Crews that wire solar arrays need a branch connector that joins one pole of three panel strings to one outgoing cable. They push each cable's connector home by hand until it latches, then fix the branch to a module frame with M3 screws or cable ties. The cables already carry 4 mm solar connectors, so the branch must fit those. It stays outdoors for decades, behind the panels, and is never unplugged under load. A latched port may open only with the trade's forked key.

The maker is a plastics moulder with its own contact shop. Its moulds may have side slides but no lifters, and small parts are loaded by hand.

| Need | Target or limit |
|---|---|
| Volume | 50,000 a year |
| Current | 10 A a string, 30 A out; 1.25 times that when shorted |
| Voltage | 1,000 V DC |
| Warming at 30 A | 30 K at most |
| Insulation, mated | Creepage 14 mm, clearance 8 mm |
| Protection | IP67 mated, IP2X open |
| Air | -40 to +85 °C |
| Each port | Goes in under 50 N, holds 89 N (UL 6703) |
| Room | 115 x 70 x 25 mm |
| Mass | 85 g at most |

Sizes of the cable connectors, in mm:

| Connector | Interface |
|---|---|
| String cable (three) | Body 18.8 across. Mouth 9.7 across, 5 deep; bore 8.1 to 23 deep. Pin 4, its tip 11.5 inside. Two opposite slots, 5.8 to 8.0 from the axis, 5.9 wide. Catches 7 inside the mouth, bearing 8.0 to 8.4 from the axis |
| Outgoing cable (one) | Body 18.8 across. Nose up to 8.0 across, 22.5 long. Collar 9.4 x 4.8 with a 10.4 seal ring. Two arms 10.4 long, 5.5 wide, 17.2 over the barbs, whose backs are 7.3 from the shoulder. Socket for a 4 mm pin, 3.2 behind the nose's tip |

**Design reasoning**

## What the cables dictate

The string cables end in pins, so the branch needs three plugs with sockets. The outgoing cable ends in a socket, so it needs one receptacle with a pin. The load cases are:

- 10 A through each socket and 30 A through the pin, or 38 A with the strings shorted.
- 89 N of pull on any port, so 44.5 N on each of its two barbs.
- 1,000 V held off in the wet, which makes every seam near live metal a risk.

## Three in, one out, in one plane

The mating bodies are 18.8 mm across, so no two axes on one side can be closer than that.

| Layout | Smallest size | Verdict |
|---|---|---|
| Four ports in one row | 4 x 18.8 = 75.2 wide | Over 70 |
| Three plugs in a triangle | 18.8 x 0.866 + 18.8 = 35.1 high | Over 25 |
| Three plugs in a row, receptacle opposite the middle one | 56.4 wide, 18.8 high | Chosen |

I set the pitch at 20.5, which leaves 1.7 between neighbouring mates and makes the branch 59.8 wide. The plug housings stand 34.8 out from the body and the receptacle 36.4. Of the 115 mm allowed, 43.8 is left for the body. It takes 32.8.

## No short seam to live copper

| Enclosure | Result |
|---|---|
| Two half shells, split in the ports' plane | A straight seam needs 14 mm beyond the conductor's ends. With the closest pitch and a bar no wider than its contacts that is 2 x (18.8 + 2.65 + 14) = 70.9 wide. A tongue and groove would save width, but the whole rim must still be sealed |
| Everything moulded in one shot over the conductor | One tool must form three thin noses and a receptacle round live contacts, and one bad nose scraps the welded copper |
| Four housings moulded first, then a body moulded round their tails | Chosen: housings can be checked first, and the copper is buried |

Each housing has a tail 12 across and 13.5 long, cored 9. The body closes round it and also fills the core, up to a collar on the contact. From the outside seam to that collar the joint runs 13.5 + 18.5 = 32 mm. Three sharp fins, 0.4 high, melt into the body. If nothing fused, they would still carry 89 N on 47 mm², or 1.9 MPa. Two keys take twist.

The cross bar is 5.8 thick and covers the copper inside it with at least 1.87 mm of solid plastic. Filling the tails with thicker copper instead of plastic would add about 23 g (39 mm² x 18.5 mm x 4, at 7.8 mg/mm³ net) and break the mass limit.

## The copper path

Machining the conductor in one piece would start from a block of about 89 x 50 x 9 mm, or 360 g, to leave about 39 g. I use a flat busbar with four round contacts welded on.

The middle string runs straight through the bar into the pin. Each half of the bar therefore carries only 10 A. Its section is 1.9 x 9, and 1.9 x 6 = 11.4 mm² beside a hole: 0.9 A/mm². The pin carries 30 A on 12.6 mm²: 2.4 A/mm². A ring weld 1 mm deep round a 5.3 foot gives 13.5 mm².

A slotted copper socket would have to be its own spring, and pure copper relaxes in the heat. I keep the socket solid-walled and put a sprung band inside it. Ten leaves stand 0.23 mm into the pin's path. As beams resting on the socket at both ends they press with about 1.4 N each, an estimate still to be tested.

At an assumed 0.5 milliohm a contact, the loss is 30² x 0.0005 + 3 x 10² x 0.0005 = 0.6 W.

## Latch, seal and finger guard

**Arms.** They are 10.4 long and 5.5 wide, and taper from 1.5 thick at the root to 1.3 behind the barb. The barbs stand at 8.6 from the axis and the mate's slots end at 8.0, so each arm bends 0.6. Root strain is 1.5 x 1.5 x 0.6 / 7.3² = 2.5%. The key can press an arm in by 0.8, to the slot's inner wall, which makes it 3.4%. Under pull, 44.5 N acts 8.4 from the axis. Taken as purely axial, it would give 44.5 x 1.55 / 1.32 + 44.5 / 6.6 = 59 MPa at a root 1.2 thick with its middle 6.85 from the axis. That is close to PC's yield when cool and above it at 85 °C, where it is about 45 MPa. So the root is thicker and its middle stands at 6.95, which gives 44.5 x 1.45 / 2.06 + 44.5 / 8.25 = 37 MPa. Behind the barb it is 44.5 x 1.15 / 1.55 + 44.5 / 7.15 = 39 MPa. The barbs' backs are undercut, so pull draws them onto the catch.

**Seal.** An O-ring 7 x 1.5 sits in a groove 7.45 across. Stretched, its cord is 1.46; the 9.7 mouth leaves 1.125, a squeeze of 23%. It fills 71% of the groove.

**Nose.** It is 7.3 across with a wall of about 1 mm. The 9.4 collar, with 0.15 play a side, does the centring. The socket sits 3.2 behind the tip, behind a 4.3 hole.

**Receptacle.** It repeats the string connectors' mouth, slots and catches. Its pin ends 11.5 inside the mouth. Without stops, a mate turned a quarter would slide its arms past the flats and go in without a click. Two ribs above the mouth and two below catch those arms, 0.3 behind the mouth's face. The mate's socket starts 22.5 - 3.2 - 10.4 = 8.9 ahead of its arms' tips, so it stops 11.5 - 0.3 - 8.9 = 2.3 short of the pin.

## Pieces and how they are made

| Piece | Material | Process | What it asks of the shape |
|---|---|---|---|
| Body | PC V0 | Injection moulded over the conductor and housings | Parts in the ports' plane, no slides; 0.5 to 1° of draft on the cross bar's faces, the rib and the eyes |
| Plug housing, 3 | PC V0 | Injection moulded, two slides | Arms and nose lie in the parting; pockets even out the block |
| Receptacle housing | PC V0 | Injection moulded, two slides | Latch slots run out into open notches, so no lifter |
| Busbar | Copper ETP, tinned | Pierced and blanked | 3 mm from hole to edge, 1.6 thicknesses |
| Socket contact, 3 | Copper ETP, tinned | Cold headed, cross-drilled, bored | Drain hole for the tin bath |
| Pin contact | Copper ETP, tinned | Cold headed | No undercut; a cone at the step |
| Louvre band, 3 | Beryllium copper, tinned | Slotted, bowed and rolled from strip | Open seam, so it squeezes past the socket's lip |
| O-ring 7 x 1.5, 3 | Silicone | Bought | Standard size |

Using the same resin for body and housings lets them fuse.

## Fixing to the frame

Two eyes stand beside the neck, 23.6 apart, and reach down to the mounting plane, so a screw clamps solid plastic. The holes are 4 mm with 6.2 counterbores, for an M3 socket screw or a narrow tie. The screw's head bears on only 11 mm². I limit it to 0.1 Nm above the lock nut's own drag, about 170 N or 15 MPa.

## Build order

1. Stand the three sockets and the pin in the busbar's holes in a jig, laser weld them, and tin the whole.
2. Squeeze a band into each socket.
3. Push the housings over the contacts up to their collars.
4. Lay the assembly in the mould and mould the body.
5. Roll on the O-rings; test continuity and insulation.

## Check against the brief

| Target | Verdict |
|---|---|
| 50,000 a year | Not shown: every piece is moulded, headed, pressed or bought, which suits it, but the times for hand loading, welding and moulding have to be worked out |
| 10 A a string, 30 A out | To be tested: the pin carries 2.4 A/mm², 3.0 when shorted, but a band's ten leaves have only 1.5 mm² for 10 A, up to 6.6 A/mm² |
| 1,000 V DC | To be tested |
| Warming under 30 K | To be tested; 0.6 W over roughly 100 cm² suggests well under 20 K |
| Creepage 14, clearance 8, mated | Met: about 22 mm along the nose |
| IP67 mated, IP2X open | To be tested |
| -40 to +85 °C | To be tested, above all the PC in hot damp |
| Decades outdoors | Not shown: the PC's ageing, the ring's set and the leaves' loss of spring have to be worked out for an agreed number of years |
| Under 50 N to plug in | To be tested; the arms take about 36 N (2 x 17 N, up a 30° ramp with a friction of 0.3), then 10 once the barbs slide flat. Only then come the leaves, about 5 (10 x 1.4 N x 0.35), and the ring, which is unknown |
| Holds 89 N | To be tested, cold and hot: the arms see up to 39 MPa before any notch effect, and PC yields at about 45 MPa at 85 °C, which leaves little to spare. The peak at the 0.25 corner behind the barb must be worked out first, and the corner eased if it is too high |
| 115 x 70 x 25 mm | Met: 104 x 59.8 x 18.8 |
| 85 g | Met: 73 g |
| M3 screws or ties | Both fit the 4 mm holes. Whether the PC keeps a screw's clamp under 15 MPa in the heat must be worked out; if not, the eyes need metal sleeves |
| Fits the cables' connectors | To be tested on samples; the drawn sizes clear, the tightest being an 8.0 nose in the 8.1 bore and a 4.0 pin in the socket's 4.1 bore |
| Opens only with the key | To be tested, with both neighbours mated: only 1.7 mm separates their bodies |

One weak spot I don't accept: on the plugs, a mate turned a quarter goes in but does not click, so the installer must listen and tug; if it slips out under load, it draws an arc at 1,000 V. The plugs miss this need. Before release, each needs stops that block a turned mate before pin and socket touch. They must stand alongside the mate, whose height across the flats has still to be measured, so it must be checked that a straight one fits between them and that side slides can free the nose. The model doesn't have these stops yet.

Weak spots that also stay open:

- The nose is slim; a gauge that asks for 7.6 or more will reject it. The buyer must say whether one applies; if so, the nose must grow.
- A hard sideways push can bend an unmated arm for good, so the plugs' caps must shield the arms.
- Spare ports need caps, which the model lacks.
- Nothing here breaks an arc, and the leaves would not survive a battery's fault current. The instructions must forbid unplugging under load and use on batteries.

design.py (build123d, millimetres) builds the pieces and their assembly, and ends with product, the parts list, where each made piece names the folder of its shop programs. Its other words: bodies: what moves as one, the first standing still; joins: how the copies of a body hold; flexible: thin and springy; order: each copy with the way it comes from, and how far; show: about six seconds of the product at work; limbs: a latch, tab or flap that bends as part of its piece; yearly: how many are made in a year; spec: the ratings, loads, sizes and flows of such a product; tools: tool points with their payload.

FILE: design.py
"""Rigid three-to-one solar branch connector, 1000 V DC, 30 A. Every port's axis lies along X."""
from math import radians, sin, sqrt, tan

from build123d import *


DRAFT = 1
CORE_DRAFT = 0.5
PITCH = 20.5
PORTS = (PITCH, 0, -PITCH)

# Both kinds of housing; x runs from the back of the flange toward the mate
HOUSING_D = 18.8  # PV female and PV male body
AXIS_Z = HOUSING_D / 2
FLATS = 11
SLEEVE_D = 12  # PV male sleeve
HUB_D = 13
FLANGE_END, CONE_END, HUB_END, SLEEVE_START = 1.4, 6.6, 9.8, 10.8
POCKET_IN, POCKET_OUT = 4.4, 7.2
WEB = 2
EDGE = 0.3
FLANGE_DRAFT = 2  # on its back
SPIGOT_D, SPIGOT_L = 12, 13.5
FINS, FIN_H = (2, 4, 6), 0.4  # rings that take the pull; their sharp crests melt into the body and seal it
KEY_AT, KEY_L, KEY_W = 10, 5, 2  # two keys against twist, as high as the fins
CORE_D, CORE_END = 9, 7  # ends in the seat for a contact's stop collar
FUNNEL_D, FUNNEL_L = 10.2, 3  # leads the collar and the melt into the core
GUIDE_D = 5.35  # round the contact's shank

# Plug: PV female face
BLOCK_L = 12.3
PLUG_POCKETS = [(3, 10.5)]
NOSE_D, NOSE_L = 7.3, 22.5
COLLAR_D, COLLAR_L, COLLAR_LEAD = 9.4, 4.8, 0.7
RING_BORE, RING_CORD, RING_AT = 7, 1.5, 2.7
RING_GROOVE_D, RING_GROOVE_W = 7.45, 2.1  # the mate's mouth squeezes the ring by 23%
RING_FITTED = RING_CORD * sqrt((RING_BORE + RING_CORD) / (RING_GROOVE_D + RING_CORD))  # the cord, stretched into the groove
ENTRY_D, ENTRY_L, SETBACK = 4.3, 2.7, 3.2  # finger guard; a PV female socket reaches over 19 past the shoulder
ARM_L, BARB_AT, BARB_LAND, BARB_HOOK, BARB_TOP = 10.4, 7.3, 0.9, 0.2, 8.6
ARM_ROOT, ARM_NECK, ARM_TIP = (6.2, 7.7), (6.6, 7.9), (7.15, 7.35)  # inner and outer side
ARM_W, ARM_TIP_W, ARM_LEAD, THROAT_R = 5.5, 4.3, 30, 0.25
ARM_SWING = 6

# Receptacle: PV male face
RECEPTACLE_L = 36.4
RECEPTACLE_POCKETS = [(3.8, 11.6), (13.5, 22.2)]
MOUTH_D, MOUTH_L = 9.7, 5
LEAD_D, LEAD_L = 10.6, 1.2  # lead-in, wider than the mate's O-ring
BORE_D, BORE_WIDE, BORE_L, BORE_CONE = 8.1, 8.35, 23, 1.2
CATCH_AT, NOTCH_L, NOTCH_FLOOR, NOTCH_CHAMFER = 7, 5.2, 5.6, 1
SLOT_IN, SLOT_OUT, SLOT_W = 5.8, 8, ARM_W + 0.4  # the inner wall stops an arm 0.2 past its release
TURN_L, TURN_W, TURN_H, TURN_PITCH = 4.5, 1.4, 17.6, 3  # ribs that stop a mate turned a quarter
MARK_D, MARK_AT, MARK_Y, MARK_DEPTH = 3, 3.3, 5, 0.1

# Body; x runs from the middle of the cross bar
BAR_T, BAR_H, BAR_R = 5.8, 15.9, 6.5
BARREL_D, BARREL_END = 15.7, 16.4
LIP_D, LIP_L = 16, 0.8
GROOVE_R, GROOVE_DEPTH, GROOVE_PITCH = 0.7, 0.3, 2.05
RIB_AT, RIB_T = 9.1, 1.6
BARREL_GROOVES = [RIB_AT + k * GROOVE_PITCH for k in range(-2, 3)]
NECK_GROOVES = [11.8 + k * GROOVE_PITCH for k in range(2)]
WEB_END = 13.6
GUSSET_Y, GUSSET_ANGLE = 22.4, 30
EYE_X, EYE_SPAN, EYE_D, EYE_HOLE, EYE_RECESS, EYE_TIE = 6.8, 23.6, 8.4, 4, 6.2, 5
EYE_TOP, EYE_SEAT = 5, 2  # above the ports' plane
EYE_FLARE = 4  # degrees by which the hole widens downward

# Conductor
BUS_T, BUS_W, BUS_HOLE = 1.9, 9, 3
SHANK_D = 5.3
PIP_D, PIP_L = BUS_HOLE - 0.05, 0.7  # centres a contact, which the welding jig holds square
STOP_D, STOP_L = CORE_D - 0.15, 2  # collar that seats a contact in its housing and dams the melt
HOUSING_AT = BARREL_END - BUS_T / 2  # from a contact's foot
PIN_D, PIN_TIP_R, PIN_CONE = 4, 0.8, 1.2  # PV male pin
PIN_L = 11.5  # ends 1 short of where a test finger reaches
PIN_ROOT = HOUSING_AT + RECEPTACLE_L - BORE_L
SOCKET_L = HOUSING_AT + BLOCK_L + NOSE_L - SETBACK
SOCKET_BORE, SOCKET_DEPTH, SOCKET_LEAD = 4.1, 13, 0.2
DRAIN_D, DRAIN_AT = 1.5, 12  # lets the tin bath through the bore
DRILL_POINT = 140
RECESS_D, RECESS_AT, RECESS_L = 4.52, 0.6, 10

# Louvre band, of mill-hardened strip that yields at 950 MPa or more
BAND_T, BAND_COLLAR, BAND_PLAY = 0.16, 1.8, 0.1
LEAVES, LEAF_W, LEAF_R = 10, 0.95, 1
LEAF_RUN, LEAF_TAIL = 5.7, 2.1  # from the collar to the crest, and on to the tip, which lies behind the socket's lip
LEAF_IN, LEAF_OUT = 2.7, 7.4  # slopes to and from the crest, which stands 0.23 into the mating pin
FACET = 32  # from leaf to leaf; the seam that stays open lets the band pass the socket's lip
BAND_GRIP = 0.02  # the collar is bent about 0.15 wider still, and springs against the recess
BAND_R = (RECESS_D + BAND_GRIP) / 2 - LEAF_W / 2 / sin(radians(FACET / 2))  # outside radius between two facets
BAND_FLAT = BAND_R + LEAF_W / 2 / tan(radians(FACET / 2))  # from the axis to a facet's outside
BAND_SLOT_END = BAND_COLLAR - 2 * BAND_T  # the slots run past the leaves' first bend
BAND_AT = BUS_T / 2 + SOCKET_L - RECESS_AT - RECESS_L + BAND_PLAY


def lean(length, angle=CORE_DRAFT):
    """How far a face at this angle moves aside over a length."""
    return length * tan(radians(angle))


def turned(*points):
    """A solid of revolution about X through (x, diameter) points, closed along the axis."""
    ends = [(x, 0) for x, d in (points[-1], points[0]) if d]
    with BuildPart() as solid:
        with BuildSketch():
            Polygon(*[(x, d / 2) for x, d in points], *ends, align=None)
        revolve(axis=Axis.X)
    return solid.part


def drafted(x0, x1, width, height, angle=DRAFT):
    """A block that narrows both ways from the parting plane."""
    with BuildPart() as block:
        with BuildSketch(), Locations(((x0 + x1) / 2, 0)):
            Rectangle(x1 - x0, width)
        extrude(amount=height / 2, both=True, taper=angle)
    return block.part


def both_faces(height):
    """The top and bottom planes of a feature, each facing the parting plane."""
    return [Plane((0, 0, way * height / 2), (1, 0, 0), (0, 0, -way)) for way in (1, -1)]


def tail():
    """A housing's flange, and the finned and keyed spigot that the body is moulded over."""
    fins = [(side * FIN_H - x, SPIGOT_D + 2 * FIN_H * (side == 0)) for x in FINS[::-1] for side in (-1, 0, 1)]
    with BuildPart() as part:
        add(turned((-SPIGOT_L, SPIGOT_D - 2 * EDGE), (EDGE - SPIGOT_L, SPIGOT_D), *fins, (-EDGE, SPIGOT_D), (0, SPIGOT_D + 2 * EDGE),
                   (lean((HOUSING_D - SPIGOT_D) / 2, FLANGE_DRAFT), HOUSING_D), (FLANGE_END, HOUSING_D)))
        with Locations((-KEY_AT, 0, 0)):
            Box(KEY_L, SPIGOT_D + 2 * FIN_H, KEY_W)
    return part.part


def housing(length, pockets):
    """The pocketed block, cone and tail that plug and receptacle share."""
    with BuildPart() as part:
        with BuildSketch(Plane.YZ.offset(FLANGE_END)):
            Circle(HOUSING_D / 2)
            Rectangle(2 * HOUSING_D, FLATS, mode=Mode.INTERSECT)
        extrude(amount=length - FLANGE_END)
        fillet(part.edges().group_by(Axis.X)[-1].filter_by(GeomType.CIRCLE), EDGE)
        for face in both_faces(FLATS):
            with BuildSketch(face):
                for x0, x1 in pockets:
                    with Locations(((x0 + x1) / 2, 0)), GridLocations(0, POCKET_IN + POCKET_OUT, 1, 2):
                        RectangleRounded(x1 - x0, POCKET_OUT - POCKET_IN, EDGE)
            extrude(amount=(FLATS - WEB) / 2, taper=DRAFT, mode=Mode.SUBTRACT)
        add(turned((FLANGE_END, HOUSING_D), (CONE_END, HUB_D), (HUB_END, HUB_D), (SLEEVE_START, SLEEVE_D), (length, SLEEVE_D)))
        add(tail())
    return part.part


def well():
    """The room in a housing behind the contact's stop collar, which the body fills."""
    throat, end = FUNNEL_L - SPIGOT_L, CORE_END - STOP_L
    return turned((-SPIGOT_L, FUNNEL_D), (throat, CORE_D + 2 * lean(end - throat)), (end, CORE_D))


def rear_core(end, seat):
    """The room through which a contact enters its housing: well, the stop collar's seat, drafted guide and its plain end."""
    guide = GUIDE_D + 2 * lean(end - seat - CORE_END)
    return well() + turned((CORE_END - STOP_L, CORE_D), (CORE_END, CORE_D), (CORE_END, guide + 2 * EDGE), (CORE_END + EDGE, guide),
                           (end - seat, GUIDE_D), (end, GUIDE_D))


def plug_cores():
    """The rooms for the socket, plain along the nose to keep its wall, and for the mate's pin."""
    tip = BLOCK_L + NOSE_L
    lip = tip - ENTRY_L
    return rear_core(lip, lip - BLOCK_L - COLLAR_L), turned((lip, ENTRY_D), (tip - EDGE, ENTRY_D), (tip, ENTRY_D + 2 * EDGE))


def make_plug_housing():
    tip, collar, throat = BLOCK_L + NOSE_L, BLOCK_L + COLLAR_L, BARB_AT + BARB_HOOK
    near, far = (BLOCK_L + RING_AT + way * RING_GROOVE_W / 2 for way in (-1, 1))
    reach = BLOCK_L + ARM_L
    wide = ARM_TIP_W / 2 + lean(reach, ARM_LEAD)
    with BuildPart() as plug:
        # Latch arms: a ramp leads in; the undercut back draws the barb onto the catch under pull
        with BuildSketch(Plane((BLOCK_L, 0, 0))) as arm:
            Polygon((-EDGE, ARM_ROOT[0]), (throat, ARM_NECK[0]), (ARM_L, ARM_TIP[0]), (ARM_L, ARM_TIP[1]),
                    (BARB_AT + BARB_LAND, BARB_TOP), (BARB_AT, BARB_TOP), (throat, ARM_NECK[1]), (-EDGE, ARM_ROOT[1]), align=None)
            fillet(arm.vertices().sort_by_distance((throat, ARM_NECK[1], 0))[0], THROAT_R)
            mirror(about=Plane.XZ)
        extrude(amount=ARM_W / 2, both=True, taper=CORE_DRAFT)
        # Their tips narrow both ways, to find the mate's slots
        with BuildSketch(Plane.XZ):
            Polygon((0, -wide), (reach, -ARM_TIP_W / 2), (reach, ARM_TIP_W / 2), (0, wide), align=None)
        extrude(amount=HOUSING_D / 2, both=True, mode=Mode.INTERSECT)
        # Block, seal collar with its groove, and nose
        add(housing(BLOCK_L, PLUG_POCKETS) & drafted(-tip, BLOCK_L, 2 * HOUSING_D, 2 * HOUSING_D, CORE_DRAFT))
        add(turned((SLEEVE_START, COLLAR_D), (near, COLLAR_D), (near, RING_GROOVE_D), (far, RING_GROOVE_D), (far, COLLAR_D),
                   (collar - COLLAR_LEAD, COLLAR_D), (collar, COLLAR_D - 2 * COLLAR_LEAD), (collar, NOSE_D), (tip, NOSE_D)))
        fillet(plug.edges().sort_by(Axis.X)[-1], EDGE)
        shoulder = plug.edges().filter_by(GeomType.LINE).filter_by_position(Axis.X, BLOCK_L - EDGE, BLOCK_L + EDGE)
        fillet(shoulder.filter_by_position(Axis.Z, -ARM_W / 3, ARM_W / 3), EDGE)
        add(plug_cores(), mode=Mode.SUBTRACT)
    return plug.part


def receptacle_cores():
    """The rooms for the pin and for the mating plug."""
    floor, step = RECEPTACLE_L - BORE_L, RECEPTACLE_L - MOUTH_L
    with BuildPart() as front:
        # Drafted bore; four narrow lands keep its size, guide the mate's nose and stop a finger
        add(turned((floor, BORE_D), (step, BORE_WIDE)))
        Box(2 * RECEPTACLE_L, BORE_D, BORE_D, mode=Mode.INTERSECT)
        # Cone that gathers the nose, sealing mouth and the lead-in for the mate's O-ring
        add(turned((step - BORE_CONE, BORE_D), (step, MOUTH_D), (RECEPTACLE_L - LEAD_L, MOUTH_D), (RECEPTACLE_L, LEAD_D)))
        # Slots for the mate's latch arms
        with BuildSketch(Plane.YZ.offset(RECEPTACLE_L - CATCH_AT)), GridLocations(SLOT_IN + SLOT_OUT, 0, 2, 1):
            Rectangle(SLOT_OUT - SLOT_IN, SLOT_W)
        extrude(amount=CATCH_AT, taper=-CORE_DRAFT)
    return rear_core(floor, PIN_CONE), front.part


def make_receptacle_housing():
    half, rim = NOTCH_L / 2, HOUSING_D / 2
    with BuildPart() as receptacle:
        add(housing(RECEPTACLE_L, RECEPTACLE_POCKETS))
        # Ribs above and below the mouth, which catch a turned mate's arms before pin and socket touch
        with GridLocations(0, TURN_PITCH, 1, 2):
            add(drafted(RECEPTACLE_L - TURN_L, RECEPTACLE_L - EDGE, TURN_W, TURN_H, CORE_DRAFT))
        # Notches, where the barbs catch and the key reaches them
        side = [(half, NOTCH_FLOOR), (half, rim - NOTCH_CHAMFER), (half + 2 * NOTCH_CHAMFER, rim + NOTCH_CHAMFER)]
        with BuildSketch(Plane((RECEPTACLE_L - CATCH_AT - half, 0, 0))):
            Polygon(*side, *[(-x, y) for x, y in side[::-1]], align=None)
            mirror(about=Plane.XZ)
        extrude(amount=SLEEVE_D / 2, both=True, taper=-CORE_DRAFT, mode=Mode.SUBTRACT)
        # Two shallow round marks near the mouth
        with Locations((RECEPTACLE_L - MARK_AT, 0, FLATS / 2)), GridLocations(0, 2 * MARK_Y, 1, 2):
            Cylinder(MARK_D / 2, 2 * MARK_DEPTH, mode=Mode.SUBTRACT)
        add(receptacle_cores(), mode=Mode.SUBTRACT)
    return receptacle.part


def barrel(grooves):
    """A barrel with blended grooves, and a lip where it meets a housing's flange."""
    r = BARREL_D / 2
    with BuildPart() as part:
        with BuildSketch() as side:
            Polygon((0, 0), (BARREL_END + EDGE, 0), (BARREL_END + EDGE, LIP_D / 2), (BARREL_END - EDGE, LIP_D / 2),
                    (BARREL_END - LIP_L, r), (0, r), align=None)
            with Locations([(x, r + GROOVE_R - GROOVE_DEPTH) for x in grooves]):
                Circle(GROOVE_R, mode=Mode.SUBTRACT)
            fillet(side.vertices().filter_by_position(Axis.X, grooves[0] - GROOVE_R, grooves[-1] + GROOVE_R), GROOVE_R)
        revolve(axis=Axis.X)
    return part.part


def plug_side(x):
    """The three places x out from the cross bar on the plugs' axes, facing outward."""
    return [Location((-x, y, 0), (0, 0, 180)) for y in PORTS]


def make_body():
    gap = PITCH - BARREL_D
    with BuildPart() as body:
        # Cross bar
        with BuildSketch(Plane.YZ):
            RectangleRounded(2 * PITCH + BAR_H, BAR_H, BAR_R)
        extrude(amount=BAR_T, both=True)
        add(drafted(-BAR_T / 2, BAR_T / 2, 4 * PITCH, 2 * BAR_H), mode=Mode.INTERSECT)
        split(bisect_by=Plane.XY)
        fillet(body.edges().filter_by(Axis.X, reverse=True).filter_by_position(Axis.Z, EDGE, BAR_H), EDGE)
        mirror(about=Plane.XY)
        # Barrels and neck
        with Locations(plug_side(0)):
            add(barrel(BARREL_GROOVES))
        add(barrel(NECK_GROOVES))
        # Webs between the barrels, gussets beside the neck, and the cross ribs
        with BuildSketch():
            Rectangle(WEB_END + gap / 3, 2 * PITCH, align=(Align.MAX, Align.CENTER))
            with Locations((-WEB_END - gap / 2, 0)), GridLocations(0, PITCH, 1, 2):
                Circle(gap / 2, mode=Mode.SUBTRACT)
            Polygon((0, -GUSSET_Y), (BAR_T / 2, -GUSSET_Y), (BAR_T / 2 + lean(GUSSET_Y, GUSSET_ANGLE), 0),
                    (BAR_T / 2, GUSSET_Y), (0, GUSSET_Y), align=None)
        extrude(amount=WEB / 2, both=True)
        add(drafted(-RIB_AT - RIB_T / 2, -RIB_AT + RIB_T / 2, 2 * PITCH, FLATS, CORE_DRAFT))
        # Mounting eyes, tied to the cross bar and counterbored for M3 socket screws
        eyes = [(EYE_X, way * EYE_SPAN / 2) for way in (1, -1)]
        with BuildSketch() as bosses, Locations(eyes):
            Circle(EYE_D / 2)
            Rectangle(EYE_X - BAR_T / 2 + 2 * EDGE, EYE_TIE, align=(Align.MAX, Align.CENTER))
        extrude(amount=EYE_TOP, taper=DRAFT)
        extrude(bosses.sketch, -AXIS_Z, taper=DRAFT)  # down to the mounting face, so that a screw clamps solid plastic
        with BuildSketch(Plane.XY.offset(EYE_TOP)), Locations(eyes):
            Circle(EYE_RECESS / 2)
        extrude(amount=EYE_SEAT - EYE_TOP, taper=DRAFT, mode=Mode.SUBTRACT)
        rims = body.faces().filter_by(Plane.XY).filter_by_position(Axis.Z, EYE_TOP - EDGE, EYE_TOP + EDGE)
        fillet(rims.edges().filter_by(GeomType.CIRCLE), EDGE)
        with BuildSketch(Plane.XY.offset(EYE_SEAT)), Locations(eyes):
            Circle(EYE_HOLE / 2)
        extrude(amount=-EYE_SEAT - AXIS_Z, taper=-EYE_FLARE, mode=Mode.SUBTRACT)
        # The melt closes round each housing's spigot and fills its well
        with Locations(Pos(BARREL_END, 0, 0), *plug_side(BARREL_END)):
            add(tail(), mode=Mode.SUBTRACT)
            add(well())
        add(conductor(), mode=Mode.SUBTRACT)
    return body.part


def make_busbar():
    with BuildPart() as bar:
        with BuildSketch(Plane.YZ):
            SlotCenterToCenter(2 * PITCH, BUS_W)
            with Locations([(y, 0) for y in PORTS]):
                Circle(BUS_HOLE / 2, mode=Mode.SUBTRACT)
        extrude(amount=BUS_T / 2, both=True)
    return bar.part


def shank():
    """The outline that both contacts share: pip, foot, shank and stop collar."""
    seat = HOUSING_AT + CORE_END
    back = seat - STOP_L
    return [(-PIP_L, PIP_D), (0, PIP_D), (0, SHANK_D), (back - EDGE, SHANK_D), (back, SHANK_D + 2 * EDGE), (back, STOP_D),
            (seat, STOP_D), (seat, SHANK_D + 2 * EDGE), (seat + EDGE, SHANK_D)]


def make_pin_contact():
    with BuildPart() as pin:
        add(turned(*shank(), (PIN_ROOT - PIN_CONE, SHANK_D), (PIN_ROOT, PIN_D), (PIN_ROOT + PIN_L, PIN_D)))
        fillet(pin.edges().sort_by(Axis.X)[-1], PIN_TIP_R)
    return pin.part


def make_socket_contact():
    floor, lip = SOCKET_L - SOCKET_DEPTH, SOCKET_L - RECESS_AT
    with BuildPart() as socket:
        add(turned(*shank(), (SOCKET_L, SHANK_D)))
        # Drilled bore with its lead-in, and the recess that traps the louvre band
        add(turned((floor - lean(SOCKET_BORE / 2, 90 - DRILL_POINT / 2), 0), (floor, SOCKET_BORE),
                   (SOCKET_L - SOCKET_LEAD, SOCKET_BORE), (SOCKET_L, SOCKET_BORE + 2 * SOCKET_LEAD)), mode=Mode.SUBTRACT)
        add(turned((lip - RECESS_L, RECESS_D), (lip, RECESS_D)), mode=Mode.SUBTRACT)
        with Locations((SOCKET_L - DRAIN_AT, 0, 0)):
            Hole(DRAIN_D / 2)
    return socket.part


def conductor():
    """Busbar and contacts as welded."""
    with BuildPart() as insert:
        add(make_busbar())
        # Each pip's half of its hole, and the play round the stop collars, in which the melt freezes off, count as metal
        with Locations(Location(), *plug_side(0)):
            add(turned((0, BUS_HOLE), (BUS_T / 2, BUS_HOLE)))
            add(turned((BARREL_END + CORE_END - STOP_L, CORE_D), (BARREL_END + CORE_END, CORE_D)))
        with Locations(plug_side(BUS_T / 2)):
            add(make_socket_contact())
        with Locations((BUS_T / 2, 0, 0)):
            add(make_pin_contact())
    return insert.part


def make_louvre_band():
    """An open collar of flat facets; from each a leaf bows in to the pin and out again to the socket's wall."""
    with BuildPart() as leaf:
        with Locations((0, 0, -BAND_FLAT)):
            Box(BAND_COLLAR, LEAF_W, BAND_T, align=(Align.MIN, Align.CENTER, Align.MIN))
        for angle, way, run in ((LEAF_IN, 1, LEAF_RUN), (LEAF_IN + LEAF_OUT, -1, LEAF_TAIL)):
            end = leaf.faces().sort_by(Axis.X)[-1]
            inward = end.normal_at().cross(Vector(0, way, 0))
            revolve(end, Axis(end.center() + inward * (LEAF_R + BAND_T / 2), (0, -way, 0)), angle)
            extrude(leaf.faces().sort_by(Axis.X)[-1], run)
    with BuildPart() as corner:
        with BuildSketch(Plane.XZ.offset(-LEAF_W / 2)), Locations((0, -BAND_FLAT)):
            Rectangle(BAND_SLOT_END, BAND_T, align=Align.MIN)
        revolve(axis=Axis((0, LEAF_W / 2, BAND_R - BAND_FLAT), (1, 0, 0)), revolution_arc=FACET)
    turns = [Rot((k - LEAVES // 2) * FACET, 0, 0) for k in range(LEAVES)]
    with BuildPart() as band:
        with Locations(turns):
            add(leaf.part)
        with Locations(turns[:-1]):
            add(corner.part)
    return band.part


if __name__ == "__main__":
    lift = Pos(0, 0, AXIS_Z)
    plug, socket, band = make_plug_housing(), make_socket_contact(), make_louvre_band()
    ring = Torus((RING_GROOVE_D + RING_FITTED) / 2, RING_FITTED / 2)
    assembly = Compound(children=[
        lift * make_body(),  # Body-1
        *[lift * place * plug for place in plug_side(BARREL_END)],  # Plug housing
        lift * Pos(BARREL_END, 0, 0) * make_receptacle_housing(),  # Receptacle housing-1
        lift * make_busbar(),  # Busbar-1
        *[lift * place * socket for place in plug_side(BUS_T / 2)],  # Socket contact
        lift * Pos(BUS_T / 2, 0, 0) * make_pin_contact(),  # Pin contact-1
        *[lift * place * band for place in plug_side(BAND_AT)],  # Louvre band
        *[lift * place * Rot(0, 90, 0) * ring for place in plug_side(BARREL_END + BLOCK_L + RING_AT)],  # O-ring
    ])

PLASTIC = {"material": "PC V0", "finish": "black plastic"}
COPPER = {"material": "copper ETP", "finish": "tin"}
PLUGS = range(1, len(PORTS) + 1)
SHOULDER = -BARREL_END - BLOCK_L
PULL = 89  # newtons that a port's two barbs must hold, UL 6703
LATCHES = [{"name": f"latch {n}{side}", "of": f"Plug housing-{n}",
            "box": [[BLOCK_L, min(way * NOTCH_FLOOR, way * AXIS_Z), -ARM_W], [BLOCK_L + ARM_L + 1, max(way * NOTCH_FLOOR, way * AXIS_Z), ARM_W]],
            "at": [SHOULDER, y - way * sum(ARM_ROOT) / 2, AXIS_Z], "axis": [0, 0, -way], "range": [0, ARM_SWING]}
           for n, y in zip(PLUGS, PORTS) for side, way in (("a", 1), ("b", -1))]

product = {
    "name": "Three-way solar branch connector",
    "yearly": 50000,
    "pieces": {
        "Body": {"folder": "body", **PLASTIC},
        "Plug housing": {"folder": "plug_housing", **PLASTIC},
        "Receptacle housing": {"folder": "receptacle_housing", **PLASTIC},
        "Busbar": {"folder": "busbar", **COPPER},
        "Socket contact": {"folder": "socket_contact", **COPPER},
        "Pin contact": {"folder": "pin_contact", **COPPER},
        "Louvre band": {"folder": "louvre_band", "material": "beryllium copper", "finish": "tin", "flexible": True},
        "O-ring": {"bought": f"ORING {RING_BORE}x{RING_CORD}", "material": "silicone", "finish": "#9aa0a2 rubber"},
    },
    "bodies": {"connector": ["Body-1"]},
    "joins": [
        # The contacts' feet are laser welded to the busbar in a jig, all round, 1 deep, without filler
        *[[f"Socket contact-{n}", "Busbar-1", "weld"] for n in PLUGS],
        ["Pin contact-1", "Busbar-1", "weld"],
        ["Body-1", "Busbar-1", "overmould"],
        *[["Body-1", f"Socket contact-{n}", "overmould"] for n in PLUGS],
        ["Body-1", "Pin contact-1", "overmould"],
        *[[f"Louvre band-{n}", f"Socket contact-{n}", "snap"] for n in PLUGS],
        # The body fuses with the spigots, which are of the same resin, inside and out, and shrinks onto their fins and keys
        *[["Body-1", f"Plug housing-{n}", "overmould"] for n in PLUGS],
        ["Body-1", "Receptacle housing-1", "overmould"],
    ],
    "limbs": LATCHES,
    "order": [
        {"put": ["Busbar-1"]},
        {"put": [f"Socket contact-{n}" for n in PLUGS], "from": [-1, 0, 0], "travel": 10},
        {"put": ["Pin contact-1"], "from": [1, 0, 0], "travel": 10},
        {"put": [f"Louvre band-{n}" for n in PLUGS], "from": [-1, 0, 0], "travel": 15},  # squeezed, collar first
        {"put": [f"Plug housing-{n}" for n in PLUGS], "from": [-1, 0, 0], "travel": 50},
        {"put": ["Receptacle housing-1"], "from": [1, 0, 0], "travel": 45},
        {"put": ["Body-1"], "from": [0, 0, 1], "travel": 20},
        {"put": [f"O-ring-{n}" for n in PLUGS], "from": [-1, 0, 0], "travel": 25},
    ],
    "show": [
        *[{"move": {f"latch {n}{side}": angle for side in "ab"}, "seconds": seconds}
          for n in PLUGS for angle, seconds in ((ARM_SWING, 1.2), (0, 0.3))],
        *[{"move": {latch["name"]: angle for latch in LATCHES}, "seconds": 0.8} for angle in (ARM_SWING, 0)],
    ],
    "spec": {
        "volts": 1000, "amps": 30, "hz": 0, "watts_lost": 0.6, "grams": 73, "size": [104, 60, HOUSING_D],
        "ka": 0.04,  # shorted strings give 1.25 times the rated current
        "ip": "IP67",  # only with all four ports mated; an open port is IP2X
        "mates": [*[[f"Plug housing-{n}", "PV female", [SHOULDER, y, AXIS_Z], [-1, 0, 0]] for n, y in zip(PLUGS, PORTS)],
                  ["Receptacle housing-1", "PV male", [BARREL_END + RECEPTACLE_L, 0, AXIS_Z], [1, 0, 0]]],
        # The key frees both barbs of each of the four ports, and each mate is pulled off on its own
        "swap": {"pull": [1, 0, 0], "grip": "Body-1", "release": "latch 1a", "live": False, "tools": True},
        "loads": [{"on": "Receptacle housing-1", "newtons": PULL, "way": [1, 0, 0]},
                  *[{"on": "Plug housing-2", "newtons": PULL / 2, "way": [-1, 0, 0],
                     "at": [SHOULDER - BARB_AT, way * (HOUSING_D / 2 - NOTCH_CHAMFER), AXIS_Z]} for way in (1, -1)]],
    },
}
